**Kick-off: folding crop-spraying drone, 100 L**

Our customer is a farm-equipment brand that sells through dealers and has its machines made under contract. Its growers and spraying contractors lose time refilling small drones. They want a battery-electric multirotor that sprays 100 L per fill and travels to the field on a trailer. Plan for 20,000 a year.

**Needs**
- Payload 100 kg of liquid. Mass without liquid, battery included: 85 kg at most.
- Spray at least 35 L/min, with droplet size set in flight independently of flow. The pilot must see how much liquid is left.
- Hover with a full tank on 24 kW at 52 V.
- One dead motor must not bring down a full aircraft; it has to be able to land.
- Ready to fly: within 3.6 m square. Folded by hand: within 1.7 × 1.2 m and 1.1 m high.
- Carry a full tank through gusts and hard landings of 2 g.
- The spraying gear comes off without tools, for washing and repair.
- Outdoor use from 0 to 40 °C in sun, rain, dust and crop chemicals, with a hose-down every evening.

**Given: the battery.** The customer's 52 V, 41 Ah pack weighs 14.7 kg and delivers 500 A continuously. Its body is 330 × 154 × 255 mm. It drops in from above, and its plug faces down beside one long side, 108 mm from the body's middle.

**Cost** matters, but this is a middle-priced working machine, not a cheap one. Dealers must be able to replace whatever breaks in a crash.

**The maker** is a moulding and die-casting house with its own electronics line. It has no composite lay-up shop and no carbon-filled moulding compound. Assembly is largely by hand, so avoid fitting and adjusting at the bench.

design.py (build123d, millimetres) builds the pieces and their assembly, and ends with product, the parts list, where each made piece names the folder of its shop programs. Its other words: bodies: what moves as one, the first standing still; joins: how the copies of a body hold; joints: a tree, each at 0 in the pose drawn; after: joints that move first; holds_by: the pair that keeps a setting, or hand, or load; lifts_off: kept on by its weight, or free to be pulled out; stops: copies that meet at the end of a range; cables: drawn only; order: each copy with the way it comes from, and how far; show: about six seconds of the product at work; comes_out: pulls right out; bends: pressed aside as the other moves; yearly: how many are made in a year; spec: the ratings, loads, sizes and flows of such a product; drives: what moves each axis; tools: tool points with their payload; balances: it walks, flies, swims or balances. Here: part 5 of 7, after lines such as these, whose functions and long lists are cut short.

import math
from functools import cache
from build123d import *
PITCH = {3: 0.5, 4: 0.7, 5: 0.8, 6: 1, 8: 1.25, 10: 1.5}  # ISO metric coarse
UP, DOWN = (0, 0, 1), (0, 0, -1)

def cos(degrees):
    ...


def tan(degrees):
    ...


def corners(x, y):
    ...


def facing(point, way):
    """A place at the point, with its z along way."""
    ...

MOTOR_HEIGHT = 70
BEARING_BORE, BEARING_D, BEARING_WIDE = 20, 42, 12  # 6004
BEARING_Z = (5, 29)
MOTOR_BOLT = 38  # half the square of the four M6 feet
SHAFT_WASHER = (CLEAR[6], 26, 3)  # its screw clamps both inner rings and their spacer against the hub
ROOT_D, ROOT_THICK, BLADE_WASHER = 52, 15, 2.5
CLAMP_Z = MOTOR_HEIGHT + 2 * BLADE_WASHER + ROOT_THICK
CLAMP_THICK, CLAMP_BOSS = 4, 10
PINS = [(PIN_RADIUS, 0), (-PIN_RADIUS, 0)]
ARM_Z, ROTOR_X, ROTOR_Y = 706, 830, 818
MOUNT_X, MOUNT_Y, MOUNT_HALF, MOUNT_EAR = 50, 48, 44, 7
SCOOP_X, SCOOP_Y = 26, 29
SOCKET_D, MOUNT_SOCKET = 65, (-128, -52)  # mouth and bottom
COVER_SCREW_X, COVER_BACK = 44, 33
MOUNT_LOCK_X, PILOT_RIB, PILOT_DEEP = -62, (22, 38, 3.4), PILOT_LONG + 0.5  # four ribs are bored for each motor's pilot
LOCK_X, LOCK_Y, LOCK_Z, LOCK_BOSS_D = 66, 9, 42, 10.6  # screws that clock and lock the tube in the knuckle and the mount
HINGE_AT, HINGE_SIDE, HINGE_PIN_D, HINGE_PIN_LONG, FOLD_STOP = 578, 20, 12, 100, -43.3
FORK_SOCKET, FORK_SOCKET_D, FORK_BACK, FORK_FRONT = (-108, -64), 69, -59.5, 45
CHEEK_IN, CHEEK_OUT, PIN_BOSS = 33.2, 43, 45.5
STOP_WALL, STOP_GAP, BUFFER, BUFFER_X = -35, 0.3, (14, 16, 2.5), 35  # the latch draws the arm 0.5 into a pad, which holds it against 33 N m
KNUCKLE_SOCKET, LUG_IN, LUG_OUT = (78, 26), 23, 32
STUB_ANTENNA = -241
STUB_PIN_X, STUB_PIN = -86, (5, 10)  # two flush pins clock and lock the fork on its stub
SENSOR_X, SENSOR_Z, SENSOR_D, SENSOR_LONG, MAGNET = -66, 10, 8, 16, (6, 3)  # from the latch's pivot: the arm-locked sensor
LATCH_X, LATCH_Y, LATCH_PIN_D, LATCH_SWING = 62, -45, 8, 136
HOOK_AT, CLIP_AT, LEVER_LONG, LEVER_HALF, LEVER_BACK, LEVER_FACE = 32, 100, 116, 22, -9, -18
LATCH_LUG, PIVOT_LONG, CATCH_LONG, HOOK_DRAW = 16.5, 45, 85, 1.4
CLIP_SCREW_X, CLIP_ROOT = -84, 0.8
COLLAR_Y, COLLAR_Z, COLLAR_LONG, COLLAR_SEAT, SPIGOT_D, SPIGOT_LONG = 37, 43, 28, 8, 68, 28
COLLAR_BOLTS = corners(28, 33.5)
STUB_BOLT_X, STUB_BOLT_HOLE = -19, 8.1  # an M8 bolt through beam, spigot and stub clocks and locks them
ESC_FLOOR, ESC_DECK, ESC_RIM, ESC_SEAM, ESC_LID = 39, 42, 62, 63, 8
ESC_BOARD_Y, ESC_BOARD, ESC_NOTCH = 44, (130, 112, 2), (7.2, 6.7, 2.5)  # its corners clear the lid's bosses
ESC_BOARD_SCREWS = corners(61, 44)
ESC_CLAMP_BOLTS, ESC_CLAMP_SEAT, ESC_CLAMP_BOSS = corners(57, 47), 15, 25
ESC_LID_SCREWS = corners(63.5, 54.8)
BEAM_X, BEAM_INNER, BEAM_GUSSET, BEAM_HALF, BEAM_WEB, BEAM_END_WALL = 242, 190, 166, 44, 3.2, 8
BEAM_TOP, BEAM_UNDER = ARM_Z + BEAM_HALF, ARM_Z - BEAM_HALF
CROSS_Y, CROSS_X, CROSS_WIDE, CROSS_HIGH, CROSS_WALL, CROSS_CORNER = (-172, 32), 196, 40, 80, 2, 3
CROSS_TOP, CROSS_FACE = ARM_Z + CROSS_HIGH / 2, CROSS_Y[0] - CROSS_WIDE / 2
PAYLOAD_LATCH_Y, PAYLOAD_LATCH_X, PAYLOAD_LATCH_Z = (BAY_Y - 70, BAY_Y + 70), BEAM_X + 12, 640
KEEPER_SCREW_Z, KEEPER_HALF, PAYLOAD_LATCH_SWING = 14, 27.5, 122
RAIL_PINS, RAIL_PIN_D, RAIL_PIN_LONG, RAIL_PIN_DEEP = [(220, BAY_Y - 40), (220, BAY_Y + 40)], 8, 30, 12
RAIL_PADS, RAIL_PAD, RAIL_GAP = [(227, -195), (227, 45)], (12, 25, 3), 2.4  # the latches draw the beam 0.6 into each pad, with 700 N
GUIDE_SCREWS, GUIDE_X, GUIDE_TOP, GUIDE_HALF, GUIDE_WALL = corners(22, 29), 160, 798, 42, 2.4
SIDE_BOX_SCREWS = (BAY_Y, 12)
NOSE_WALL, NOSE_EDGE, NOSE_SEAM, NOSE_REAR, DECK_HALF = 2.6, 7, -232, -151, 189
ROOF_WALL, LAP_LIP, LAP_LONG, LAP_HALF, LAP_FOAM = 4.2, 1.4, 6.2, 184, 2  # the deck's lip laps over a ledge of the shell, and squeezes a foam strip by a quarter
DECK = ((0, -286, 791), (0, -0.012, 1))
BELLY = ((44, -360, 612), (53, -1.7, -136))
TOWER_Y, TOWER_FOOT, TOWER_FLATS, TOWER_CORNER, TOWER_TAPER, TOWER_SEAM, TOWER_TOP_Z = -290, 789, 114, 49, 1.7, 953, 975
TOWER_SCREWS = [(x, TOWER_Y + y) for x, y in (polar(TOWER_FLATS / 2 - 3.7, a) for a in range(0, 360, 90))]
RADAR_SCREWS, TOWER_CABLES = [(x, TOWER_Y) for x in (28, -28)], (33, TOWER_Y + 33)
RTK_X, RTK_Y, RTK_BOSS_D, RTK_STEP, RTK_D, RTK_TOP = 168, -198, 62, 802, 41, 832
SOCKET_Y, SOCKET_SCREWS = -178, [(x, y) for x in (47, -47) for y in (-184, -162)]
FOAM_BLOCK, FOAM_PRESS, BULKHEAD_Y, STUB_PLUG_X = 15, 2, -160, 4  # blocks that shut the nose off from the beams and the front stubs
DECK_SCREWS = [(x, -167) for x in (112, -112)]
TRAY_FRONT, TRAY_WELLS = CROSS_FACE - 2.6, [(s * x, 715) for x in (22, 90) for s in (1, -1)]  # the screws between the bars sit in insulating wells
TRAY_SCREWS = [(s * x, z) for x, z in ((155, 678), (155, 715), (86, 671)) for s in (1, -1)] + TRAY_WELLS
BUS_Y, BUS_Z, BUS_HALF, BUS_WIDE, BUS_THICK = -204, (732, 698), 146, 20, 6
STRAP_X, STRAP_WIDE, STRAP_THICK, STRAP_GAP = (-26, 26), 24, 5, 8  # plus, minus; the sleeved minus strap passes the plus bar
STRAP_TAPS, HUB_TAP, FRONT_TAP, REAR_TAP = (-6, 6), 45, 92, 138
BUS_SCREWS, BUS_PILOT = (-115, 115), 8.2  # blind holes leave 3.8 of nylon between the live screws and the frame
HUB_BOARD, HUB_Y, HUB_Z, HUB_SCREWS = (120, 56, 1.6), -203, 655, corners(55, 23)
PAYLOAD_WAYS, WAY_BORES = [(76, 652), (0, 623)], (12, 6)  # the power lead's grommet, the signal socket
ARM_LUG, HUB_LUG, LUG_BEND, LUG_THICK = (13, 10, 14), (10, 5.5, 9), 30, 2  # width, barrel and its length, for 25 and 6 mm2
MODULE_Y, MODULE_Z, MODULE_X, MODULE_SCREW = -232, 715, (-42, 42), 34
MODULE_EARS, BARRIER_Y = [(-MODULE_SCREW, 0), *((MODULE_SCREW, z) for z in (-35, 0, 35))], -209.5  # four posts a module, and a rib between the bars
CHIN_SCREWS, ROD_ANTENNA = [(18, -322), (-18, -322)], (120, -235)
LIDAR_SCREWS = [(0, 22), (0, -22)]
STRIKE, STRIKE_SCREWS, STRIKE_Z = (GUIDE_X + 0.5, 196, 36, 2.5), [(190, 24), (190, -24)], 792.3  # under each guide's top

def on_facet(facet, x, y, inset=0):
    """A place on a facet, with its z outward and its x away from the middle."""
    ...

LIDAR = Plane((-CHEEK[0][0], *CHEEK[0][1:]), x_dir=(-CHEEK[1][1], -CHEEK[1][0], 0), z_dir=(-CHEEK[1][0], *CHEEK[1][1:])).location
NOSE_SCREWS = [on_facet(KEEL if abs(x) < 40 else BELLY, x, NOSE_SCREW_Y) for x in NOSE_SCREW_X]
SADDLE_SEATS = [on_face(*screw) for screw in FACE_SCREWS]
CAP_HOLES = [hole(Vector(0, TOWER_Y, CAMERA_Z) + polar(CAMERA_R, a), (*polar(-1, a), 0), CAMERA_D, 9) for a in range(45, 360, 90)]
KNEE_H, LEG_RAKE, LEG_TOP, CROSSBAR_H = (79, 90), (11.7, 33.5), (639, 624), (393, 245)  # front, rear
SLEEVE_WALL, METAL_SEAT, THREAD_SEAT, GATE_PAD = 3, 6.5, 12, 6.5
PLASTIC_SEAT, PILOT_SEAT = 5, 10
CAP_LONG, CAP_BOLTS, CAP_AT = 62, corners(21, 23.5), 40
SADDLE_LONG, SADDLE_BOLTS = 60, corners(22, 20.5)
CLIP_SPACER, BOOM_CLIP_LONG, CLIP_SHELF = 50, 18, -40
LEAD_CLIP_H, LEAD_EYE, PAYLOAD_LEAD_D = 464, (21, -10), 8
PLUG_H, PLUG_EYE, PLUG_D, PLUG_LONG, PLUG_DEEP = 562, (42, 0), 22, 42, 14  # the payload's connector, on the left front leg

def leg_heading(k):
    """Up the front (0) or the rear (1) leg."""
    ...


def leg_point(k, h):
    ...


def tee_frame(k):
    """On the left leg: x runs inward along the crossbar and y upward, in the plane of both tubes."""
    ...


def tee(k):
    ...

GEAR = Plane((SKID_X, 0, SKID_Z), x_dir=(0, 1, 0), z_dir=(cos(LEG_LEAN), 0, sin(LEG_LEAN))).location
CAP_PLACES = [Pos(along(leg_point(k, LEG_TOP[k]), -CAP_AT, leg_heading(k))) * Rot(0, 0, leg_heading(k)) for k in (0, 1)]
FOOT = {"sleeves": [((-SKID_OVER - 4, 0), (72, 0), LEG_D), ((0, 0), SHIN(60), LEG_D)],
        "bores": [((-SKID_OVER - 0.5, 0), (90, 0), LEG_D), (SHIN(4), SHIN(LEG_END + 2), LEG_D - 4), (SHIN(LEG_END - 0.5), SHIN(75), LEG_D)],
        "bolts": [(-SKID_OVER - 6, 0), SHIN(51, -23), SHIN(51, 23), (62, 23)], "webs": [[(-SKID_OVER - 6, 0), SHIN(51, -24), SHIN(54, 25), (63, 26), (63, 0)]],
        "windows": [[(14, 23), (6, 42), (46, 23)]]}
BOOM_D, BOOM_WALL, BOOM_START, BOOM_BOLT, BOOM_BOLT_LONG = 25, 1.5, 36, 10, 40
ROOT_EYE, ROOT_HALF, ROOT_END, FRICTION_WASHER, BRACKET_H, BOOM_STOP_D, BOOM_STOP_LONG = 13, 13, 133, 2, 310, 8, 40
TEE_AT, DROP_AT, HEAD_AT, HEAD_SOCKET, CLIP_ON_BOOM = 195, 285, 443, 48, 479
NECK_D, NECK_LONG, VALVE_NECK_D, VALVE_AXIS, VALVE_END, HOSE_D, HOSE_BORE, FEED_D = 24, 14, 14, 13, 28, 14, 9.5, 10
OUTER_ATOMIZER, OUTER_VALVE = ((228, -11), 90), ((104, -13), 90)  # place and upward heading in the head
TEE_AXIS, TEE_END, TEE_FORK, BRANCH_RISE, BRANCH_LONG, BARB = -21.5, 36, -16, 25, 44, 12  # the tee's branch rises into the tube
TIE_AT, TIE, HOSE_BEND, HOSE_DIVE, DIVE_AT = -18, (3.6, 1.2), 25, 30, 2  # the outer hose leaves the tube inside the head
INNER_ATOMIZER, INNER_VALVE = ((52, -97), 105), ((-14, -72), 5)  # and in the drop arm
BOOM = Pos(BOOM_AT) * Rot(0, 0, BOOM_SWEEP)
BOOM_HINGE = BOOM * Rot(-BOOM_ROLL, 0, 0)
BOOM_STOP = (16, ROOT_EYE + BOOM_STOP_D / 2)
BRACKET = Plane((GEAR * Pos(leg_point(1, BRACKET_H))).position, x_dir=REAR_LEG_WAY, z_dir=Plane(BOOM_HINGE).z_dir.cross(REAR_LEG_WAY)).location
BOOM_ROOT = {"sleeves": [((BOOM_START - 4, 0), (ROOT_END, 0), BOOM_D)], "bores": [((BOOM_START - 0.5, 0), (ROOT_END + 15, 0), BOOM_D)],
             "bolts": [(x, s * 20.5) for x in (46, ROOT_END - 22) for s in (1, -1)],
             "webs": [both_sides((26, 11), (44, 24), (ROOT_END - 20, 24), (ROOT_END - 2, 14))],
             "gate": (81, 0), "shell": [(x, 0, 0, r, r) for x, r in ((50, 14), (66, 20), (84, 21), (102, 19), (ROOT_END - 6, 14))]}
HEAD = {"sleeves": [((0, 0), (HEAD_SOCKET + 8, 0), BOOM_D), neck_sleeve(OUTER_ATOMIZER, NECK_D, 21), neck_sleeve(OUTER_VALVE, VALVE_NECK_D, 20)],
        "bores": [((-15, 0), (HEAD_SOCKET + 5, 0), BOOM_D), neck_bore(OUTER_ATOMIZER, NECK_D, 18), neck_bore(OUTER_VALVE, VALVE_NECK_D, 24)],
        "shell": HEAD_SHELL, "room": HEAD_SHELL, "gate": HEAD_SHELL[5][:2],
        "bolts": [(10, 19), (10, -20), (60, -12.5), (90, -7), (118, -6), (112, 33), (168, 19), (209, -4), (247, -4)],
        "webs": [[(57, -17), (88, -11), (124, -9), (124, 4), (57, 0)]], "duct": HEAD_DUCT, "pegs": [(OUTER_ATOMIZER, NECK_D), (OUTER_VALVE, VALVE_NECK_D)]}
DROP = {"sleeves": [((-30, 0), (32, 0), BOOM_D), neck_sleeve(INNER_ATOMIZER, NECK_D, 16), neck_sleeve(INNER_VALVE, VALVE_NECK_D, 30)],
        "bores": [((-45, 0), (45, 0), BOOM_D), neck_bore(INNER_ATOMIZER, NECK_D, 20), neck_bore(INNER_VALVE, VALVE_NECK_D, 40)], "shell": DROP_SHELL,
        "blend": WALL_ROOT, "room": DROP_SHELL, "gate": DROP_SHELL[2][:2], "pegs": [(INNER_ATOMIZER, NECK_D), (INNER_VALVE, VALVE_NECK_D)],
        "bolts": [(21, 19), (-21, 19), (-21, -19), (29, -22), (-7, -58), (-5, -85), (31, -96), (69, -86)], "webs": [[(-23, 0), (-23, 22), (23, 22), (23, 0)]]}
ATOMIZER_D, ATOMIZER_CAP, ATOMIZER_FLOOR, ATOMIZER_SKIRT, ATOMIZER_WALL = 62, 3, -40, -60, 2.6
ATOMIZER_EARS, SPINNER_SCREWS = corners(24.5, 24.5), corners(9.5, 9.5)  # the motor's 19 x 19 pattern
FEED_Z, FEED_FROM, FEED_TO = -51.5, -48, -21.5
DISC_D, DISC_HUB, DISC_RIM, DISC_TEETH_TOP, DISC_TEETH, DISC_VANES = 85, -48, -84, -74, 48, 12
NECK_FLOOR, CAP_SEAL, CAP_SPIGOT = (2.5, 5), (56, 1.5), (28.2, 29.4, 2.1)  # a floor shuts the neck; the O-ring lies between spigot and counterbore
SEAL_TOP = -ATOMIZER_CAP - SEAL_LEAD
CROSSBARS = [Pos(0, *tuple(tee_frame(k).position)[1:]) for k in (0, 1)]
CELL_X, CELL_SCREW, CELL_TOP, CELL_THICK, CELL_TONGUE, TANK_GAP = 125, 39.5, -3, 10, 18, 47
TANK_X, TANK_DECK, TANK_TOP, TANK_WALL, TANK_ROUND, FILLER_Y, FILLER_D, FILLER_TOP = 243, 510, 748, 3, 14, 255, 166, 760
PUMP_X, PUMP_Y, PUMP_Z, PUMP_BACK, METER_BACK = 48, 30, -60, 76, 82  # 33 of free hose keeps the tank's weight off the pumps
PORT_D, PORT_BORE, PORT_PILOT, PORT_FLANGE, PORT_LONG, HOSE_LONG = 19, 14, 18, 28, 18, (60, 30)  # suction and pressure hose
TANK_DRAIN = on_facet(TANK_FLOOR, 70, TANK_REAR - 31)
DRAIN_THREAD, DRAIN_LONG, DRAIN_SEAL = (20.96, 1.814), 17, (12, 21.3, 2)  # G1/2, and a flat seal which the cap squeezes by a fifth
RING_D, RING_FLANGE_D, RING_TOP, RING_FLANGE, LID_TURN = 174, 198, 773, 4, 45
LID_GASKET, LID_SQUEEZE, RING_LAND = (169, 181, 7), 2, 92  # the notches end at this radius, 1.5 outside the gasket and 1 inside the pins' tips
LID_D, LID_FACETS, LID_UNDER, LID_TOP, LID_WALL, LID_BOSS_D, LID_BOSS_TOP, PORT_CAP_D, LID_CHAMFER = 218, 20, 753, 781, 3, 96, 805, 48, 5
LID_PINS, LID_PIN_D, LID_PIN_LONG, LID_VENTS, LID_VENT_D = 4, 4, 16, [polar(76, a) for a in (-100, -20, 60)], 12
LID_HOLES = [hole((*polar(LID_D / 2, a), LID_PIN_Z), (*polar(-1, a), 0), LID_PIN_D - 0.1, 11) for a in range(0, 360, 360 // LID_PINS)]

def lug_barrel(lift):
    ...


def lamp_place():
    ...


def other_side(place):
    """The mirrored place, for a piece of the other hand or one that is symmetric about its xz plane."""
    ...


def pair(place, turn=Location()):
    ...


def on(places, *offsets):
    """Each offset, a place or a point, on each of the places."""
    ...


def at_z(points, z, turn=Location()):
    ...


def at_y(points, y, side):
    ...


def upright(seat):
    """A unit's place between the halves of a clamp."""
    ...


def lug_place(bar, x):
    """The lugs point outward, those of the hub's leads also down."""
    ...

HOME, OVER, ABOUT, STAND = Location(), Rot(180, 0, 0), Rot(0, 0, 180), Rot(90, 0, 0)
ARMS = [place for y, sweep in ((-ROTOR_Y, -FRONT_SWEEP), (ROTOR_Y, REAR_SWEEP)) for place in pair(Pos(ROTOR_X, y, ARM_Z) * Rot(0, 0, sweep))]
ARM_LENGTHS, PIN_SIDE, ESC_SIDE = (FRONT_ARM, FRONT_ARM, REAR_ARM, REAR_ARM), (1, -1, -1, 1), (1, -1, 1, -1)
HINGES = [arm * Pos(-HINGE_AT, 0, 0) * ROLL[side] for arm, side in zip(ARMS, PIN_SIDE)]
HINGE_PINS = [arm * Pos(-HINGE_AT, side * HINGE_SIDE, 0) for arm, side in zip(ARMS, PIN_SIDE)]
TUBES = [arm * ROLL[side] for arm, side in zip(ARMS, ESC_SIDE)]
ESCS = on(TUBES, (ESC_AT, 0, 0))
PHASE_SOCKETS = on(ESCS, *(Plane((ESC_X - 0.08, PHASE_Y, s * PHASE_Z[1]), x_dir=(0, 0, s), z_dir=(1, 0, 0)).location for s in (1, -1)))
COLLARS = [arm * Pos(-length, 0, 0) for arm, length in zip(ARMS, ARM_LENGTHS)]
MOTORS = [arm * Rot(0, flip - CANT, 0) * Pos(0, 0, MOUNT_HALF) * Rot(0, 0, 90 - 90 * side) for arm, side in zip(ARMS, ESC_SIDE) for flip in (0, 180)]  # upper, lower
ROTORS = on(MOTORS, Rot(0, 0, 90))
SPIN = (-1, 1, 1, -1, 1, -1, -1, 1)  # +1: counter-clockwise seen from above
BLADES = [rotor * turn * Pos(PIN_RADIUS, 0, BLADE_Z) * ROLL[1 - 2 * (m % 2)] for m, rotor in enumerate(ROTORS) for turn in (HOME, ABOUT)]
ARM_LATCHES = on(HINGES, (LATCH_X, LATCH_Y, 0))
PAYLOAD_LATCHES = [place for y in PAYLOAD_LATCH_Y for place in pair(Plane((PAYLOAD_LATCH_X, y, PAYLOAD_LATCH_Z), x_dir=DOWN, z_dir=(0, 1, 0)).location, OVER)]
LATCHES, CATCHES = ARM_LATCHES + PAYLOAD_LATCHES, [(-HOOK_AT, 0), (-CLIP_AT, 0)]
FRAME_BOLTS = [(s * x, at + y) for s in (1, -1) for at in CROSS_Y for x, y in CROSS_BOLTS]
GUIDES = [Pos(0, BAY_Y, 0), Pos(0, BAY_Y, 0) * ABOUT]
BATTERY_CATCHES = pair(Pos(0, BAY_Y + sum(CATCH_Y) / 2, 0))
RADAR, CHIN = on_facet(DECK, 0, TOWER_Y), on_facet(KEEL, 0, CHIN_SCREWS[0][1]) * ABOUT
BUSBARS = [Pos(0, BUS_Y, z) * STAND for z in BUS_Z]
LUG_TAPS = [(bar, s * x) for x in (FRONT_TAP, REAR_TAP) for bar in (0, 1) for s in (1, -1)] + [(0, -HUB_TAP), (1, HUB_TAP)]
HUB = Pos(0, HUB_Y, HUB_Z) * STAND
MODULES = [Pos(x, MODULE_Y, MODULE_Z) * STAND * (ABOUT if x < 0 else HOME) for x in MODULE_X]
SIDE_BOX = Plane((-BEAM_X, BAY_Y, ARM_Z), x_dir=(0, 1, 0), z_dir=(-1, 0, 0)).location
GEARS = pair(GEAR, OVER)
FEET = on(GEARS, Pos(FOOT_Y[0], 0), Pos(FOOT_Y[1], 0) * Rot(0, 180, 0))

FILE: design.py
TEES = [pair(tee_frame(k), OVER) for k in (0, 1)]
TEE_BOLTS = [[place * turn for bolt in tee(k)["bolts"] for place in pair(tee_frame(k) * Pos(bolt))] for k, turn in enumerate((OVER, HOME))]  # z: toward the screw's head
LEAD_CLIP = Plane((GEAR * Pos(leg_point(0, LEAD_CLIP_H))).position, x_dir=-Plane(GEAR).z_dir, z_dir=Plane(GEAR * Rot(0, 0, leg_heading(0))).x_dir).location
PAYLOAD_SOCKET = LEAD_CLIP * Pos(0, 0, (PLUG_H - LEAD_CLIP_H) / cos(LEG_RAKE[0]))
PAYLOAD_PLUG = PAYLOAD_SOCKET * Pos(PLUG_EYE)
LEG_CAPS = [place for cap in (*on([GEAR], *CAP_PLACES), BRACKET) for place in pair(cap * OVER)]
CELLS = on([CROSSBARS[0]], (CELL_X, 0, 0), (-CELL_X, 0, 0)) + on([CROSSBARS[1] * ABOUT], (CELL_X, 0, 0), (-CELL_X, 0, 0))
METER = CROSSBARS[1] * Pos(0, PUMP_Y, 0)
PUMPS = on([METER], (PUMP_X, 0, 0), (-PUMP_X, 0, 0))
IMPELLERS = on(PUMPS, Pos(0, 0, PUMP_Z) * Rot(-90, 0, 0))
OUTLETS = on(IMPELLERS, (0, 0, -PUMP_Y - TANK_GAP))
PUMP_HOSES = on(OUTLETS, (0, 0, 5)) + on(PUMPS, Pos(0, 21, PUMP_Z - 40) * Rot(-90, 0, 0))
SADDLES = CELLS + [CROSSBARS[0]] + on(PUMPS, (0, -PUMP_Y, 0))
SPRAY_CONTROLLER, REAR_RADAR = CROSSBARS[0] * Pos(0, 16, -78) * Rot(-90, 0, 0), METER * Pos(0, METER_BACK, PUMP_Z - 16) * Rot(-90, 0, 0)
FILLER = Pos(0, FILLER_Y, 0)
BOOMS, BOOM_HINGES = pair(BOOM), pair(BOOM_HINGE)
HEADS, DROPS = on(BOOMS, Pos(HEAD_AT, 0, 0) * STAND), on(BOOMS, Pos(DROP_AT, 0, 0) * STAND)
ATOMIZERS = [place for head, drop in zip(HEADS, DROPS) for place in (head * upright(OUTER_ATOMIZER), drop * upright(INNER_ATOMIZER))]
VALVES = [place for head, drop in zip(HEADS, DROPS) for place in (head * upright(OUTER_VALVE), drop * upright(INNER_VALVE))]
FEEDS = on(BOOMS, STAND)
BRANCHES = on(BOOMS, Pos(TEE_AT + TEE_FORK, 0, TEE_AXIS) * Rot(0, -BRANCH_RISE, 0))

PLACES = {
    "Motor base": MOTORS, "Stator core": MOTORS, "Stator winding": MOTORS, "Vent cover": MOTORS,
    "Bearing outer ring": on(MOTORS, *at_z([(0, 0)], BEARING_Z[0]), *at_z([(0, 0)], BEARING_Z[1])),
    "Bearing inner ring": on(MOTORS, *at_z([(0, 0)], BEARING_Z[0]), *at_z([(0, 0)], BEARING_Z[1])),
    "Bearing spacer": on(MOTORS, (0, 0, BEARING_Z[0] + BEARING_WIDE)),
    "Rotor hub": ROTORS, "Magnet ring": ROTORS, "Motor shaft": ROTORS, "Fan ring": ROTORS, "Clamp plate": ROTORS,
    "Shaft washer": on(ROTORS, (0, 0, BEARING_Z[0] - SHAFT_WASHER[2])),
    "Shaft screw": on(ROTORS, *at_z([(0, 0)], BEARING_Z[0] - SHAFT_WASHER[2], OVER)),
    "Blade pin": on(ROTORS, *at_z(PINS, 0)),
    "Lower blade washer": on(ROTORS, *at_z(PINS, MOTOR_HEIGHT)),
    "Upper blade washer": on(ROTORS, *at_z(PINS, CLAMP_Z - BLADE_WASHER)),
    "Blade nut": on(ROTORS, *at_z(PINS, CLAMP_Z + CLAMP_BOSS)),
    "Counter-clockwise blade": [place for j, place in enumerate(BLADES) if SPIN[j // 2] > 0],
    "Clockwise blade": [place for j, place in enumerate(BLADES) if SPIN[j // 2] < 0],
    "Blade bush": on(BLADES, (0, 0, -ROOT_THICK / 2)),
    "Motor screw": on(MOTORS, *at_z(corners(MOTOR_BOLT, MOTOR_BOLT), -MOUNT_EAR, OVER)),
    "Motor mount": ARMS, "Mount cover": ARMS, "Arm tube": TUBES, "Hinge knuckle": HINGES, "Hinge fork": HINGES,
    "Cover screw": on(ARMS, *(at_y([(COVER_SCREW_X, 0)], side * (SCOOP_Y + 3), side)[0] for side in (1, -1))),
    "Tube screw": on(HINGES, *(turn * Pos(LOCK_X, y, LOCK_Z) for turn in (HOME, OVER) for y in (LOCK_Y, -LOCK_Y))),
    "Stop trim": HINGES[:2], "Cable clamp": HINGES, "Hinge buffer": on(HINGES, Pos(BUFFER_X, STOP_WALL + (90 - BUFFER_X) * tan(0.6), 0) * Rot(0, 0, -0.6) * STAND),
    "Mount screw": on(ARMS, *(at_y([(MOUNT_LOCK_X, 0)], side * LOCK_Z, side)[0] for side in (1, -1))),
    "Tube plug": on(ARMS, facing((MOUNT_SOCKET[1], 0, 0), (1, 0, 0))),
    "Fork pin": on(HINGES, *(turn * Pos(STUB_PIN_X, 0, FORK_SOCKET_D / 2 - STUB_PIN[1]) for turn in (HOME, OVER))),
    "Lock sensor": on(HINGES, Pos(LATCH_X + SENSOR_X, STOP_WALL - 2.05 - (90 - LATCH_X - SENSOR_X) * tan(0.6), SENSOR_Z) * Rot(0, 0, 0.6) * STAND),
    "Latch magnet": on(ARM_LATCHES, *at_y([(SENSOR_X, SENSOR_Z)], LEVER_BACK - MAGNET[1] / 2, 1)),
    "Hinge bush": on(HINGE_PINS, Pos(0, 0, LUG_OUT), OVER * Pos(0, 0, LUG_OUT)),
    "Hinge pin": on(HINGE_PINS, (0, 0, PIN_BOSS)), "Hinge spring": on(HINGE_PINS, OVER * Pos(0, 0, PIN_BOSS)),
    "Hinge nut": on(HINGE_PINS, OVER * Pos(0, 0, HINGE_PIN_LONG - PIN_BOSS)),
    "Latch lever": LATCHES, "Latch pivot": on(LATCHES, (0, 0, -PIVOT_LONG / 2)), "Safety clip": LATCHES,
    "Clip screw": on(LATCHES, *at_y([(CLIP_SCREW_X, 0)], LEVER_BACK + 1.6, 1)),
    "Arm catch pin": on(ARM_LATCHES, *at_z(CATCHES, -CATCH_LONG / 2)),
    "Front stub": HINGES[:2], "Rear stub": HINGES[2:], "Stub collar": COLLARS,
    "Collar screw": on(COLLARS, *(facing((COLLAR_SEAT, y, z), (1, 0, 0)) for y, z in COLLAR_BOLTS)),
    "Stub bolt": on(COLLARS, (STUB_BOLT_X, 0, BEAM_HALF)), "Stub nut": on(COLLARS, OVER * Pos(STUB_BOLT_X, 0, BEAM_HALF)),
    "Stub antenna": on(ARMS[2:], (STUB_ANTENNA - HINGE_AT, 0, 0)),
    "Controller case": ESCS, "Controller lid": ESCS, "Controller clamp": ESCS, "Holder trim": ESCS, "Thermal pad": ESCS, "Controller gasket": ESCS, "Duct gasket": ESCS,
    "Controller board": on(ESCS, Pos(0, ESC_BOARD_Y, 0) * Rot(-90, 0, 0)),
    "Board screw": on(ESCS, *at_y(ESC_BOARD_SCREWS, ESC_BOARD_Y + ESC_BOARD[2], 1)),
    "Phase socket": PHASE_SOCKETS, "Phase plug": PHASE_SOCKETS,
    "Lid screw": on(ESCS, *at_y(ESC_LID_SCREWS, ESC_SEAM + 3, 1)),
    "Controller screw": on(ESCS, *at_y(ESC_CLAMP_BOLTS, ESC_CLAMP_SEAT, -1)),

    "Side beam": [Pos(0, 0, ARM_Z), Pos(0, 0, ARM_Z) * Rot(0, 180, 0)],
    "Front cross member": [Pos(0, CROSS_Y[0], ARM_Z)], "Rear cross member": [Pos(0, CROSS_Y[1], ARM_Z)],
    "Frame bolt": at_z(FRAME_BOLTS, BEAM_TOP), "Frame nut": at_z(FRAME_BOLTS, BEAM_UNDER, OVER),
    "Frame sleeve": at_z(FRAME_BOLTS, CROSS_TOP - CROSS_HIGH + CROSS_WALL),
    "Latch keeper": PAYLOAD_LATCHES, "Keeper pin": on(PAYLOAD_LATCHES, *at_z(CATCHES, -KEEPER_HALF)),
    "Keeper screw": on(PAYLOAD_LATCHES, *at_y([(PAYLOAD_LATCH_Z - ARM_Z + s * KEEPER_SCREW_Z, 0) for s in (1, -1)], PAYLOAD_LATCH_X - BEAM_X - 3, -1)),
    "Battery guide": GUIDES, "Guide screw": on(GUIDES, *(facing((BEAM_X, y, ARM_Z + z), (1, 0, 0)) for y, z in GUIDE_SCREWS)),
    "Battery": GUIDES[:1], "Battery socket": [HOME], "Nose shell": [HOME], "Nose deck": [HOME], "Radome": [HOME], "Tower cap": [HOME], "Avionics tray": [HOME],
    "Socket screw": at_z(SOCKET_SCREWS, CROSS_TOP + 3), "Deck screw": at_z(DECK_SCREWS, BEAM_TOP + 0.5), "Tray screw": at_y(TRAY_SCREWS, TRAY_FRONT, -1),
    "Nose screw": NOSE_SCREWS, "Tower screw": [on_facet(DECK, x, y) * Pos(0, 0, -ROOF_WALL) * OVER for x, y in TOWER_SCREWS],
    "Radar base": [RADAR], "Radar rotor": [RADAR], "Lidar": [LIDAR], "Lidar dome": [LIDAR], "Chin sensor": [CHIN],
    "Sensor screw": [*on([RADAR], *at_z([(x, 0) for x, y in RADAR_SCREWS], -ROOF_WALL, OVER)), *on([LIDAR], *at_z(LIDAR_SCREWS, -NOSE_WALL, OVER)),
                     *on([CHIN], *at_z([(x, 0) for x, y in CHIN_SCREWS], -NOSE_WALL, OVER))],
    "Vision camera": [facing(Vector(h["at"]) + Vector(h["along"]) * 2, -Vector(h["along"])) for h in CAP_HOLES],
    "RTK antenna": at_z([(RTK_X, RTK_Y), (-RTK_X, RTK_Y)], RTK_STEP),
    "Rod antenna": [on_facet(BELLY, s * ROD_ANTENNA[0], ROD_ANTENNA[1]) for s in (1, -1)],
    "Busbar": BUSBARS, "Busbar screw": on(BUSBARS, *at_z([(x, 0) for x in BUS_SCREWS], BUS_THICK)),
    "Cable lug": [lug_place(bar, x) for bar, x in LUG_TAPS if abs(x) == REAR_TAP],
    "Hub lug": [lug_place(bar, x) for bar, x in LUG_TAPS if abs(x) == HUB_TAP],
    "Angled lug": [lug_place(bar, x) for bar, x in LUG_TAPS if abs(x) == FRONT_TAP],
    "Payload grommet": at_y(PAYLOAD_WAYS[:1], CROSS_FACE, 1), "Payload signal socket": at_y(PAYLOAD_WAYS[1:], CROSS_FACE, 1),
    "Payload power socket": [PAYLOAD_SOCKET], "Payload plug": [PAYLOAD_PLUG],
    "Left bulkhead": [Pos(0, BULKHEAD_Y, 0)], "Right bulkhead": [Pos(0, BULKHEAD_Y, 0) * ABOUT], "Roof gasket": [HOME],
    "Cheek seal": [COLLARS[0], COLLARS[1] * OVER],
    "Stub plug": [collar * Pos(STUB_PLUG_X, 0, 0) * turn for collar, turn in zip(COLLARS, (HOME, ABOUT))],
    "Socket gasket": [HOME], "Compass": [Pos(0, TOWER_Y, TOWER_TOP_Z - 2.4)],
    "Lead saddle": on(SADDLE_SEATS, Pos(0, 0, -NOSE_WALL) * OVER), "Face screw": SADDLE_SEATS,
    "Battery catch": BATTERY_CATCHES, "Battery strike": on(GUIDES, (0, 0, STRIKE_Z)),
    "Strike screw": on(GUIDES, *at_z(STRIKE_SCREWS, GUIDE_TOP - 0.25)), "Strike nut": on(GUIDES, *at_z(STRIKE_SCREWS, STRIKE_Z, OVER)),
    "Lug screw": [BUSBARS[bar] * Pos(x, 0, BUS_THICK + LUG_THICK) for bar, x in LUG_TAPS],
    "Strap screw": [bar * Pos(x + u, 0, BUS_THICK + STRAP_THICK) for bar, x in zip(BUSBARS, STRAP_X) for u in STRAP_TAPS],
    "Hub board": [HUB], "Hub screw": at_y([(x, HUB_Z + z) for x, z in HUB_SCREWS], HUB_Y - HUB_BOARD[2], -1),
    "Flight controller": MODULES[:1], "Radio module": MODULES[1:], "Module screw": on(MODULES, *at_z(MODULE_EARS, 3)),
    "Data module": [SIDE_BOX], "Data module screw": on([SIDE_BOX], (0, SIDE_BOX_SCREWS[1], 5), (0, -SIDE_BOX_SCREWS[1], 5)),

    "Front leg": GEARS, "Rear leg": GEARS, "Skid": GEARS, "Foot cap": FEET, "Foot back": on(FEET, OVER),
    "Foot screw": on(FEET, *at_z(FOOT["bolts"], PLASTIC_SEAT)),
    "Left rail": [GEAR], "Right rail": [other_side(GEAR)],
    "Rail pin": [Pos(s * x, y, BEAM_UNDER - RAIL_GAP - RAIL_PIN_DEEP) for s in (1, -1) for x, y in RAIL_PINS],
    "Rail pad": [Pos(s * x, y, BEAM_UNDER - RAIL_GAP) for s in (1, -1) for x, y in RAIL_PADS],

    "Lead clip": [LEAD_CLIP], "Leg cap": LEG_CAPS, "Leg cap screw": on(LEG_CAPS, *at_z(CAP_BOLTS, METAL_SEAT)),
    "Front crossbar": CROSSBARS[:1], "Rear crossbar": CROSSBARS[1:],
    "Front tee A": TEES[0], "Front tee B": on(TEES[0], OVER), "Rear tee A": TEES[1], "Rear tee B": on(TEES[1], OVER),
    "Tee screw": on(TEE_BOLTS[0] + TEE_BOLTS[1], (0, 0, METAL_SEAT)), "Tee nut": on(TEE_BOLTS[0][4:] + TEE_BOLTS[1], OVER * Pos(0, 0, METAL_SEAT)),
    "Clip spacer": on(TEE_BOLTS[0][:4], OVER * Pos(0, 0, METAL_SEAT)), "Boom clip screw": on(TEE_BOLTS[0][:4],
            OVER * Pos(0, 0, METAL_SEAT + CLIP_SPACER + BOOM_CLIP_LONG)),
    "Boom clip": pair(tee_frame(0) * Pos(0, 0, METAL_SEAT + CLIP_SPACER + BOOM_CLIP_LONG / 2), OVER),
    "Saddle": SADDLES, "Saddle screw": on(SADDLES, *at_z(SADDLE_BOLTS, METAL_SEAT)),
    "Load cell": CELLS, "Tank seat": CELLS, "Seat insert": on(CELLS, Pos(0, CELL_SCREW, CELL_TOP) * OVER),
    "Load cell screw": on(CELLS, Pos(0, CELL_SCREW, CELL_TOP - CELL_THICK) * OVER),
    "Lamp": CROSSBARS[:1], "Lamp lenses": [CROSSBARS[0] * lamp_place()], "Spray controller": [SPRAY_CONTROLLER], "Rear radar": [REAR_RADAR],
    "Unit screw": on([SPRAY_CONTROLLER, REAR_RADAR], (MODULE_SCREW, 0, 3), (-MODULE_SCREW, 0, 3)),
    "Pump housing": PUMPS, "Pump impeller": IMPELLERS, "Flow meter": [METER], "Meter screw": on(IMPELLERS, (0, 0, METER_BACK)),
    "Drain nipple": [TANK_DRAIN], "Drain cap": [TANK_DRAIN], "Drain seal": [TANK_DRAIN * Pos(0, 0, DRAIN_LONG - 0.2 * DRAIN_SEAL[2])],
    "Tank outlet": OUTLETS, "Suction hose": PUMP_HOSES[:2], "Pressure hose": PUMP_HOSES[2:],
    "Pump hose clamp": [hose * Pos(0, 0, z) for k, hose in enumerate(PUMP_HOSES) for z in (6, HOSE_LONG[k // 2] - 6)],
    "Tank": [HOME], "Neck ring": [FILLER], "Strainer": [FILLER], "Lid": [FILLER], "Port cap": [FILLER],
    "Lid gasket": [FILLER * Pos(0, 0, LID_TOP - LID_WALL - LID_GASKET[2])],
    "Lid vent": on([FILLER], *at_z(LID_VENTS, LID_TOP)), "Bayonet pin": [FILLER * facing(h["at"], -Vector(h["along"])) * Pos(0, 0, -LID_PIN_LONG)
            for h in LID_HOLES],
    "Left boom bracket": [BRACKET], "Right boom bracket": [other_side(BRACKET)], "Boom stop pin": pair(BOOM_HINGE * Pos(*BOOM_STOP, -BOOM_STOP_LONG / 2)),
    "Boom bolt": on(BOOM_HINGES, (0, 0, BOOM_BOLT_LONG / 2)), "Boom nut": on(BOOM_HINGES, OVER * Pos(0, 0, BOOM_BOLT_LONG / 2)),
    "Friction washer": on(BOOM_HINGES, Pos(0, 0, ROOT_HALF), OVER * Pos(0, 0, ROOT_HALF)),
    "Boom root": on(BOOM_HINGES, HOME, OVER), "Root screw": on(BOOM_HINGES, *at_z(BOOM_ROOT["bolts"], METAL_SEAT)),
    "Root nut": on(BOOM_HINGES, *at_z(BOOM_ROOT["bolts"], -METAL_SEAT, OVER)),
    "Boom tube": BOOMS, "Hose tee": on(BOOMS, (TEE_AT, 0, 0)), "Tee tie": on(BOOMS, (TEE_AT + TIE_AT, 0, 0)),
    "Outer feed hose": FEEDS, "Inner feed hose": FEEDS,
    "Feed hose clamp": [place * Rot(0, 90, 0) * Rot(0, 0, turn) for s, boom in enumerate(BOOMS) for place, turn in (
        (BRANCHES[s] * Pos(BRANCH_LONG - BARB / 2, 0, 0), 90), (VALVES[2 * s] * Pos(BARB / 2 - VALVE_END, 0, -VALVE_AXIS), 0),
        (boom * Pos(TEE_AT + TEE_END - BARB / 2, 0, TEE_AXIS), 0), (VALVES[2 * s + 1] * Pos(BARB / 2 - VALVE_END, 0, -VALVE_AXIS), 0))],
    "Head cap": HEADS, "Head back": on(HEADS, OVER), "Head screw": on(HEADS, *at_z(HEAD["bolts"], PLASTIC_SEAT)),
    "Drop arm cap": DROPS, "Drop arm back": on(DROPS, OVER), "Drop arm screw": on(DROPS, *at_z(DROP["bolts"], PLASTIC_SEAT)),
    "Valve": VALVES, "Outer hose": HEADS, "Inner hose": DROPS,
    "Nozzle hose clamp": [place * Rot(0, -90, 0) for atomizer, valve in zip(ATOMIZERS, VALVES)
                          for place in (atomizer * Pos(FEED_FROM + 5.5, 0, FEED_Z), valve * Pos(VALVE_END - BARB / 2, 0, -VALVE_AXIS))],
    "Atomizer housing": ATOMIZERS, "Atomizer cap": ATOMIZERS, "Feed tube": on(ATOMIZERS, (0, 0, FEED_Z)), "Atomizer stator": ATOMIZERS,
    "Atomizer rotor": ATOMIZERS, "Atomizer disc": ATOMIZERS, "Disc cover": ATOMIZERS,
    "Atomizer screw": on(ATOMIZERS, *at_z(ATOMIZER_EARS, 0)), "Stator screw": on(ATOMIZERS, *at_z(SPINNER_SCREWS, ATOMIZER_FLOOR - ATOMIZER_WALL, OVER)),
    "Atomizer seal": on(ATOMIZERS, (0, 0, SEAL_TOP - CAP_SPIGOT[2] / 2)), "Atomizer grommet": ATOMIZERS,
    "Disc nut": on(ATOMIZERS, Pos(0, 0, DISC_HUB - 3.5) * OVER),
}


def copies(name, piece):
    return [place * piece for place in PLACES[name]]

# Names, joints and steps of the product
# Every machine screw without a lock nut goes in with medium thread lock.
DIE_CAST, NYLON = "aluminium A380", "PA6-GF30"
BLACK_COAT, BLACK_PLASTIC, CARBON = "#232426 paint", "#1f2022 plastic", "#2b2c2e paint"
GREY_COAT, GREY_PLASTIC, MID_PLASTIC, TANK_WHITE, ORANGE = "#adb0b4 paint", "#adb0b4 plastic", "#85888c plastic", "#cfd0d2 plastic", "#f4600f plastic"
STATOR, BLADE_WASHERS = "wound stator 155 x 16, 36 slots, 60 KV, 52 V, potted", "PTFE thrust washer 14.3 x 44 x 2.5"
RADAR_UNIT, LIDAR_UNIT = "rotating phased-array radar with its motor and slip ring, 12 V 18 W", "lidar, 300000 points a second, 12 V 8 W"
LAMP_UNIT, PUMP_UNIT = "work light 52 V 60 W, ten emitters, with a 28 tube foot", "magnetic-drive impeller pump with brushless motor, 52 V 250 W, 20 L/min"
SPINNER = "brushless outrunner motor 4215, 350 KV, 52 V 280 W, sealed rear shaft M5"
BATTERY_UNIT = "lithium flight battery 14S 52 V 41 Ah with BMS, thermistors, electronic switch, 500 A plug and two sprung catches"
ARM_NAMES, SIDES = ("front left", "front right", "rear left", "rear right"), ("left", "right")
ROTOR_NAMES = [f"{arm} {level} rotor" for arm in ARM_NAMES for level in ("upper", "lower")]
BLADE_NAMES = [f"{rotor[:-6]} blade {k}" for rotor in ROTOR_NAMES for k in (1, 2)]
LATCH_NAMES = [f"{arm} arm latch" for arm in ARM_NAMES] + [f"{arm} payload latch" for arm in ARM_NAMES]
DISC_NAMES = [f"{side} {which} atomizer" for side in SIDES for which in ("outer", "inner")]
CATCH_NAMES = [f"{side} battery catch" for side in SIDES]
X, Y, BACK_X, BACK_Y = (1, 0, 0), (0, 1, 0), (-1, 0, 0), (0, -1, 0)


def made(folder, material, finish, **more):
    return {"folder": folder, "material": material, "finish": finish, **more}


def unit(name, material, finish, grams, **more):
    return {"bought": name, "material": material, "finish": finish, "grams": grams, **more}


def thread(size, start, end, male=False):
    return {"male": male, "d": size, "pitch": PITCH[size], "from": list(start), "to": list(end)}


def drain_thread(male):
    return {"male": male, "d": DRAIN_THREAD[0], "pitch": DRAIN_THREAD[1], "from": [0, 0, 5], "to": [0, 0, DRAIN_LONG]}


def point(place, local=(0, 0, 0)):
    return [round(v, 3) for v in (place * Pos(local)).position]


def way(place, local=UP):
    return [round(v, 6) for v in (place * Pos(local)).position - place.position]


def share(pieces, k=0, owners=1):
    """The copies of these pieces that belong to owner k of so many."""
    names = [pieces] if isinstance(pieces, str) else pieces
    return [f"{name}-{n + 1}" for name in names for count in [len(PLACES[name]) // owners] for n in range(k * count, (k + 1) * count)]


def place_of(copy):
    name, number = copy.rsplit("-", 1)
    return PLACES[name][int(number) - 1]


def blade(j):
    hand = "Counter-clockwise blade" if SPIN[j // 2] > 0 else "Clockwise blade"
    return f"{hand}-{j // 4 * 2 + j % 2 + 1}"


def stub(a):
    return f"{'Front' if a < 2 else 'Rear'} stub-{a % 2 + 1}"


def catch_pins(k):
    """The pin that latch k hooks behind, and the post that its clip snaps onto."""
    return share("Arm catch pin", k, 4) if k < 4 else share("Keeper pin", k - 4, 4)


def latch_seat(k):
    return f"Hinge knuckle-{k + 1}" if k < 4 else f"{SIDES[k % 2].title()} rail-1"


def joined(a, b, how):
    """Each copy of a to its owner among the copies of b."""
    first, second = (share(v) if isinstance(v, str) else v for v in (a, b))
    return [[copy, second[n * len(second) // len(first)], how] for n, copy in enumerate(first)]


def hinge(name, carrier, place, local=UP, **more):
    return {"name": name, "type": "hinge", "on": carrier, "moves": name, "at": point(place), "axis": way(place, local), **more}


def put(names, local=UP, travel=40, *more, by=None):
    """Steps that bring each copy in along its own axis, or that of the place "by"; more are further legs (way, length) of its path."""
    steps = {}
    for name in [names] if isinstance(names, str) else names:
        legs = [[round(v * length, 3) for v in way(place_of(name) if by is None else by, leg)] for leg, length in ((local, travel), *more)]
        move = {"path": legs} if more else {"from": way(place_of(name) if by is None else by, local), "travel": travel}
        steps.setdefault(str(move), {"put": [], **move})["put"].append(name)
    return list(steps.values())


def first(*names):
    return [{"put": list(names)}]


def group(name, *steps):
    return [{"group": name, "steps": [step for some in steps for step in some]}]


def motor_steps(m):
    own = lambda *pieces: share(pieces, m, 8)
    outer, inner = own("Bearing outer ring"), own("Bearing inner ring")
    return [*group(f"bell {m + 1}", first(*own("Rotor hub")), put(own("Motor shaft"), UP, 75), put(own("Blade pin"), DOWN, 70),
                   put(own("Magnet ring"), DOWN, 35), put(own("Fan ring"), UP, 65)),
            *group(f"motor {m + 1}", first(*own("Motor base")), put([outer[0], inner[0]], DOWN, 25), put(own("Bearing spacer"), UP, 30),
                   put([outer[1], inner[1]], UP, 20), put(own("Stator core", "Stator winding"), UP, 30),
                   put(f"@bell {m + 1}", UP, 50, by=MOTORS[m]), put(own("Shaft washer"), DOWN, 15), put(own("Shaft screw"), UP, 30),
                   put(own("Vent cover"), DOWN, 25))]


def arm_steps(a):
    """The supply is soldered to the board first; its lugs go through the tube and the knuckle, and the slit clamp is laid round it."""
    own, n = lambda *pieces: share(pieces, a, 4), a + 1
    motors = []
    for m in (2 * a, 2 * a + 1):
        motors += put(f"@motor {m + 1}", UP, 20, by=MOTORS[m])
        for name, (x, y) in zip(share("Motor screw", m, 8), corners(1, 1)):
            motors += put(name, DOWN, 22, ((0, y, 0), 60), by=MOTORS[m])
    return [*motor_steps(2 * a), *motor_steps(2 * a + 1),
            *group(f"controller {n}", first(*own("Controller case")), put(own("Phase socket"), UP, 10), put(own("Thermal pad"), Y, 30),
                   put(own("Controller board"), UP, 30), put(own("Board screw"), UP, 30), put(own("Controller gasket"), Y, 15),
                   put(own("Controller lid"), Y, 15), put(own("Lid screw"), UP, 20)),
            *group(f"arm {n}", first(*own("Arm tube")), put(own("Tube plug"), UP, 15), put(own("Duct gasket"), Y, 30),
                   put(f"@controller {n}", Y, 90, by=ESCS[a]), put(own("Controller clamp"), BACK_Y, 130), put(own("Controller screw"), UP, 130),
                   put(own("Holder trim"), BACK_Y, 60),
                   put(own("Cable clamp"), BACK_X, 30), put(own("Hinge knuckle"), BACK_X, 60), put(own("Tube screw"), UP, 40), put(own("Hinge bush"), UP, 45),
                   put(own("Motor mount"), X, 85), put(own("Mount screw"), UP, 60), motors,
                   [step for name in own("Phase plug") for step in put(name, X, 10, (Y, 60), by=ESCS[a])],
                   put(own("Mount cover"), X, 70), put(own("Cover screw"), UP, 70)),
            *group(f"stub {n}", first(stub(a)), put(share("Stub antenna", a - 2, 2), BACK_X, 180) if a > 1 else [], put(own("Stub collar"), BACK_X, 65),
                   put(f"Stub plug-{n}", BACK_X, 50, by=ARMS[a]) if a < 2 else []),
            *group(f"fork {n}", first(*own("Hinge fork")), put(own("Hinge buffer"), DOWN, 30), put(own("Lock sensor"), UP, 25),
                   put(own("Arm catch pin"), UP, 100), put(f"Stop trim-{n}", X, 12, (Y, 30)) if a < 2 else [])]


def latch_steps(k):
    own = lambda *pieces: share(pieces, k, 8)
    return [*group(f"latch {k + 1}", first(*own("Latch lever")), put(own("Safety clip"), Y, 25), put(own("Clip screw"), UP, 25),
                   put(f"Latch magnet-{k + 1}", UP, 25) if k < 4 else []),
            *put(f"@latch {k + 1}", BACK_Y, 40, by=LATCHES[k]), *put(own("Latch pivot"), UP, 55, (BACK_Y, 40))]


def atomizer_steps(k):
    own = lambda *pieces: share(pieces, k, 4)
    return [*group(f"disc {k + 1}", first(*own("Atomizer disc")), put(own("Disc cover"), UP, 35)),
            *group(f"atomizer cap {k + 1}", first(*own("Atomizer cap")), put(own("Atomizer grommet"), UP, 20), put(own("Atomizer seal"), DOWN, 10)),
            *group(f"atomizer {k + 1}", first(*own("Atomizer housing")), put(own("Atomizer stator", "Atomizer rotor"), UP, 65),
                   put(own("Stator screw"), UP, 30), put(own("Feed tube"), BACK_X, 30),
                   put(f"@disc {k + 1}", DOWN, 25, by=ATOMIZERS[k]), put(own("Disc nut"), UP, 40), put(f"@atomizer cap {k + 1}", UP, 15, by=ATOMIZERS[k]),
                   put(own("Atomizer screw"), UP, 35))]


def boom_steps(s):
    own, n = lambda *pieces: share(pieces, s, 2), s + 1
    ends, clamps = [], own("Feed hose clamp")
    for k, name in ((2 * s, "Head"), (2 * s + 1, "Drop arm")):
        ends += [*put(f"@nozzle {k + 1}", X, 60, by=VALVES[k]), *put(own(f"{name} back"), UP, 75), *put(own(f"{name} cap"), UP, 75),
                 *put(own(f"{name} screw"), UP, 55)]
    nozzles = [step for k, hose in ((2 * s, "Outer hose"), (2 * s + 1, "Inner hose")) for step in atomizer_steps(k) +
               group(f"hose {k + 1}", first(*own(hose)), put(share("Nozzle hose clamp", k, 4)[0], DOWN, 15), put(share("Nozzle hose clamp", k, 4)[1], UP, 15)) +
               group(f"nozzle {k + 1}", first(f"@atomizer {k + 1}"), put(f"@hose {k + 1}", BACK_X, 25, by=ATOMIZERS[k]), put(f"Valve-{k + 1}", BACK_X, 25))]
    return [*nozzles,
            *group(f"outer feed {n}", first(*own("Outer feed hose")), put(clamps[0], DOWN, 15), put(clamps[1], UP, 15)),
            *group(f"inner feed {n}", first(*own("Inner feed hose")), put(clamps[2], DOWN, 15), put(clamps[3], UP, 15)),
            *group(f"boom {n}", first(*own("Boom tube")), [{"put": [f"@outer feed {n}"], "in_place": "threaded"}],
                   put(own("Hose tee"), BACK_X, 50, by=BRANCHES[s]), [{"put": own("Tee tie"), "in_place": "tied"}],
                   put(f"@inner feed {n}", X, 20, (DOWN, 30), by=BOOMS[s]), put(own("Boom root"), UP, 40), put(own("Root screw"), UP, 45),
                   put(own("Root nut"), UP, 25), ends)]


def sprayer_steps():
    steps = []
    for s in (0, 1):
        own, side = lambda *pieces: share(pieces, s, 2), SIDES[s]
        caps = [f"Leg cap-{2 * k + s + 1}" for k in range(3)]
        screws = [share("Leg cap screw", 2 * k + s, 6) for k in range(3)]
        steps += [*boom_steps(s), *group(f"{side} rail", first(f"{side.title()} rail-1"), put(own("Rail pin"), UP, 30), put(own("Rail pad"), UP, 20)),
                  *group(f"{side} fork", first(f"{side.title()} boom bracket-1"), put(own("Boom stop pin"), UP, 70)),
                  *group(f"{side} skid", first(*own("Skid")), put(own("Foot back"), UP, 50), put(own("Front leg"), UP, 50), put(own("Rear leg"), DOWN, 50),
                         put(own("Foot cap"), UP, 50), put(own("Foot screw"), UP, 40),
                         put("Lead clip-1", UP, 200) + put("Payload power socket-1", UP, 130) if s == 0 else [],
                         put(f"@{side} rail", UP, 70, by=pair(GEAR)[s]), put(caps[:2], UP, 70), put(screws[0] + screws[1], UP, 40),
                         put(f"@{side} fork", UP, 70, by=pair(BRACKET)[s]), put(caps[2], UP, 70), put(screws[2], UP, 70))]
    saddles = lambda *numbers: [*put([f"Saddle-{n}" for n in numbers], UP, 25),
                                *put([name for n in numbers for name in share("Saddle screw", n - 1, len(SADDLES))], UP, 35)]
    steps += group("front bar", first("Front crossbar-1"), put(share("Load cell", 0, 2), DOWN, 25), put(["Lamp-1", "Lamp lenses-1"], DOWN, 25, by=HOME),
                   saddles(1, 2, 5), put("Spray controller-1", UP, 40), put(share("Unit screw", 0, 2), UP, 40))
    steps += group("pumps", first("Flow meter-1"), put(share("Pressure hose"), DOWN, 25), put(share("Pump hose clamp", 1, 2), DOWN, 35),
                   *(put(share(["Pump housing", "Pump impeller"], s, 2), BACK_Y, 70, by=HOME) for s in (0, 1)), put(share("Meter screw"), UP, 25),
                   put("Rear radar-1", UP, 15), put(share("Unit screw", 1, 2), UP, 35))
    steps += group("rear bar", first("Rear crossbar-1"), put(share("Load cell", 1, 2), DOWN, 25), put("@pumps", DOWN, 25, by=HOME), saddles(3, 4, 6, 7),
                   put(share("Suction hose"), DOWN, 45), put(share("Pump hose clamp", 0, 2)[1::2], DOWN, 65),
                   put(share("Pump hose clamp", 0, 2)[::2], DOWN, 35))
    steps += group("lid", first("Lid-1"), put("Lid gasket-1", DOWN, 35), put(share("Bayonet pin"), UP, 25), put(share("Lid vent"), UP, 40),
                   put("Port cap-1", UP, 15))
    steps += group("drain cap", first("Drain cap-1"), put("Drain seal-1", DOWN, 20))
    steps += [step for k in range(4) for step in group(f"seat {k + 1}", first(f"Tank seat-{k + 1}"), put(f"Seat insert-{k + 1}", UP, 20))]
    steps += [*first("Tank-1"), *put("Neck ring-1", UP, 20), *(step for k in range(4) for step in put(f"@seat {k + 1}", BACK_Y, 200, by=CELLS[k])),
              *put(share("Tank outlet"), UP, 170), *put("Drain nipple-1", UP, 30), *put("@drain cap", UP, 30, by=TANK_DRAIN),
              *put("@front bar", BACK_Y, 90, by=HOME), *put("@rear bar", Y, 200, by=HOME), *put(share("Load cell screw"), UP, 250)]
    for s in (0, 1):
        outward = X if s == 0 else BACK_X
        steps += put(f"@{SIDES[s]} skid", outward, 140, by=HOME)
    for name in ("Front tee A", "Front tee B", "Rear tee A", "Rear tee B"):
        steps += put(share(name), UP, 17, (BACK_X, 200))
    steps += [*put(share("Tee screw"), UP, 36, (BACK_X, 200)), *put(share("Tee nut"), UP, 15, (BACK_X, 200)),
              *put(share("Clip spacer"), UP, 15, (BACK_X, 200)), *put(share("Boom clip"), BACK_X, 100), *put(share("Boom clip screw"), UP, 30, (BACK_X, 200))]
    for s in (0, 1):
        own = lambda *pieces: share(pieces, s, 2)
        steps += [*put(f"@boom {s + 1}", X, 150, by=BOOMS[s]), *put(own("Friction washer"), X, 30, (UP, 60)), *put(own("Boom bolt"), UP, 70, (X, 150)),
                  *put(own("Boom nut"), UP, 15, (X, 150))]
    return steps + [*put("Strainer-1", UP, 150), {"put": ["@lid"], "turn": {"at": point(FILLER), "axis": list(UP), "angle": LID_TURN}, "from": list(UP),
            "travel": 40}]


def airframe_steps():
    lidar, radar, chin = (share("Sensor screw", k, 3) for k in (1, 0, 2))
    return [*(step for a in range(4) for step in arm_steps(a)),
            *group("cap", first("Tower cap-1"), put("Compass-1", DOWN, 30), put(share("Vision camera"), UP, 30)),
            *group("nose", first("Nose shell-1"), put(["Radar base-1", "Radar rotor-1"], UP, 20), put(radar, DOWN, 15, (Y, 130), by=HOME),
                   put("Radome-1", UP, 170), put(share("Tower screw"), DOWN, 20, (Y, 170), by=HOME),
                   put("@cap", UP, 20, by=HOME), put(["Lidar-1", "Lidar dome-1"], UP, 90),
                   [step for name in lidar + share("Lead saddle") for step in put(name, way(place_of(name)), 15, (Y, 200), by=HOME)],
                   put(share("Face screw"), UP, 60), put("Chin sensor-1", UP, 40), put(chin, UP, 15, (Y, 150), by=HOME), put(share("Rod antenna"), UP, 60)),
            *group("tray", first("Avionics tray-1"), put(share("Busbar"), UP, 40), put(share("Busbar screw"), UP, 45),
                   put(["Payload grommet-1", "Payload signal socket-1"], UP, 25), put("Hub board-1", UP, 35), put(share("Hub screw"), UP, 45),
                   put(share("Hub lug"), UP, 35), put(share("Lug screw", 4, 5), UP, 35)),
            *(step for k in range(4) for step in group(f"keeper {k + 1}", first(f"Latch keeper-{k + 1}"), put(share("Keeper pin", k, 4), UP, 65))),
            *(step for k in (0, 1) for step in group(f"guide {k + 1}", first(f"Battery guide-{k + 1}"), put(f"Battery strike-{k + 1}", BACK_X, 45),
                                                     put(share("Strike screw", k, 2), UP, 20), put(share("Strike nut", k, 2), UP, 8, (BACK_X, 45)))),
            *(step for k, name in enumerate(("Front", "Rear"))
              for step in group(f"member {k + 1}", first(f"{name} cross member-1"), put(share("Frame sleeve", k, 4), X, 25),
                                put(share("Frame sleeve", k + 2, 4), BACK_X, 25))),
            *(step for k, side in enumerate(SIDES)
              for step in group(f"{side} beam", first(f"Side beam-{k + 1}"), put(f"{side.title()} bulkhead-1", BACK_X, 80),
                                put(f"Cheek seal-{k + 1}", BACK_Y, 25))),
            *group("airframe", first("@left beam"), put("@member 1", BACK_X, 45, by=HOME), put("@member 2", BACK_X, 45, by=HOME),
                   put("@right beam", BACK_X, 45, by=HOME),
                   put(share("Frame bolt"), UP, 110), put(share("Frame nut"), UP, 20),
                   *(put(f"@guide {k + 1}", BACK_X, 85, (UP, 200), by=GUIDES[k]) for k in (0, 1)), put(share("Guide screw"), UP, 80),
                   *(put(f"@keeper {k + 1}", BACK_Y, 70, by=PAYLOAD_LATCHES[k]) for k in range(4)), put(share("Keeper screw"), UP, 80),
                   put("Data module-1", UP, 40), put(share("Data module screw"), UP, 50),
                   put("@tray", BACK_Y, 110, by=HOME), put(share("Tray screw"), UP, 100),
                   *(put(f"@stub {a + 1}", X, 200, by=ARMS[a]) for a in range(4)), put(share("Collar screw"), UP, 330),
                   put(share("Stub bolt"), UP, 120), put(share("Stub nut"), UP, 20),
                   *(put(f"@fork {a + 1}", X, 100, by=ARMS[a]) for a in range(4)), put(share("Fork pin"), UP, 30),
                   *(put(f"@arm {a + 1}", X, 120, by=ARMS[a]) for a in range(4)), put(share("Hinge pin"), UP, 120), put(share("Hinge spring"), UP, 30), put(share("Hinge nut"), UP, 30),
                   *(latch_steps(k) for k in range(4)),
                   put(share(["Cable lug", "Angled lug"]), UP, 90), put(share("Lug screw")[:8], UP, 90),  # once the arms' leads are drawn through
                   put("Battery socket-1", UP, 3, (BACK_Y, 140)), put(share("Socket screw"), UP, 70), put(share("Strap screw"), UP, 80),
                   put("Socket gasket-1", UP, 70), put(["Flight controller-1", "Radio module-1"], UP, 60), put(share("Module screw"), UP, 60),
                   put("@nose", BACK_Y, 130, by=HOME), put(share("Nose screw"), UP, 60), put("Roof gasket-1", UP, 240), put("Nose deck-1", UP, 240), put(share("Deck screw"), UP, 240),
                   put(share("RTK antenna"), UP, 190))]


def blade_steps():
    moulded = [step for j in range(len(BLADES)) for step in group(f"blade {j + 1}", first(f"Blade bush-{j + 1}"), put(blade(j), UP, 20))]
    return [*moulded, *put(share("Lower blade washer"), UP, 50),
            *(step for j in range(len(BLADES)) for step in put(f"@blade {j + 1}", UP, 70, by=MOTORS[j // 2])),
            *put(share("Upper blade washer"), UP, 35), *put(share("Clamp plate"), UP, 45), *put(share("Blade nut"), UP, 25)]


def cable(d, *stations, bend=4, finish="black rubber"):
    """Runs through stations (body, place, corner, corner, ...); each corner is rounded to bend diameters."""
    stops = [(body, (place * Pos(corner)).position) for body, place, *some in stations for corner in some]
    legs = [b[1] - a[1] for a, b in zip(stops, stops[1:])]
    entry = lambda body, at, leg: [body, [round(v, 1) for v in at], [round(v, 3) for v in leg.normalized()]]
    needs = [0, *(bend * d * max(tan(a.get_angle(b) / 2), 0.2) for a, b in zip(legs, legs[1:])), 0]
    fits = [min(1, (leg.length - 1) / (a + b or 1)) for leg, a, b in zip(legs, needs, needs[1:])]
    through = [entry(*stops[0], legs[0])]
    for k, (body, at) in enumerate(stops[1:-1], 1):
        back = needs[k] * min(fits[k - 1:k + 1])
        through += [entry(body, at - legs[k - 1].normalized() * back, legs[k - 1]), entry(body, at + legs[k].normalized() * back, legs[k])]
    return {"d": d, "finish": finish, "through": through + [entry(*stops[-1], legs[-1])]}


def lug_mouth(bar, x, lead):
    """The end of a lug's barrel, and a corner this far beyond it."""
    wide, d, long = HUB_LUG if abs(x) == HUB_TAP else ARM_LUG
    return "airframe", lug_place(bar, x) * lug_barrel(LUG_BEND * (abs(x) != REAR_TAP)), (long, 0, d / 2), (long + lead, 0, d / 2)


def hub_plug(plug, high, lead):
    return "airframe", HUB, (*plug, HUB_BOARD[2] + high), (*plug, HUB_BOARD[2] + high + lead)


def past_bolt(a, aside, z):
    """Into a stub, beside its bolt: inside of a front bolt, and on through the plug; outside of a rear one."""
    y = aside * PIN_SIDE[a] * (1 if a > 1 else -1)
    return "airframe", COLLARS[a], (-26 if a > 1 else -44, y, z), (8 if a > 1 else 28, y, z)
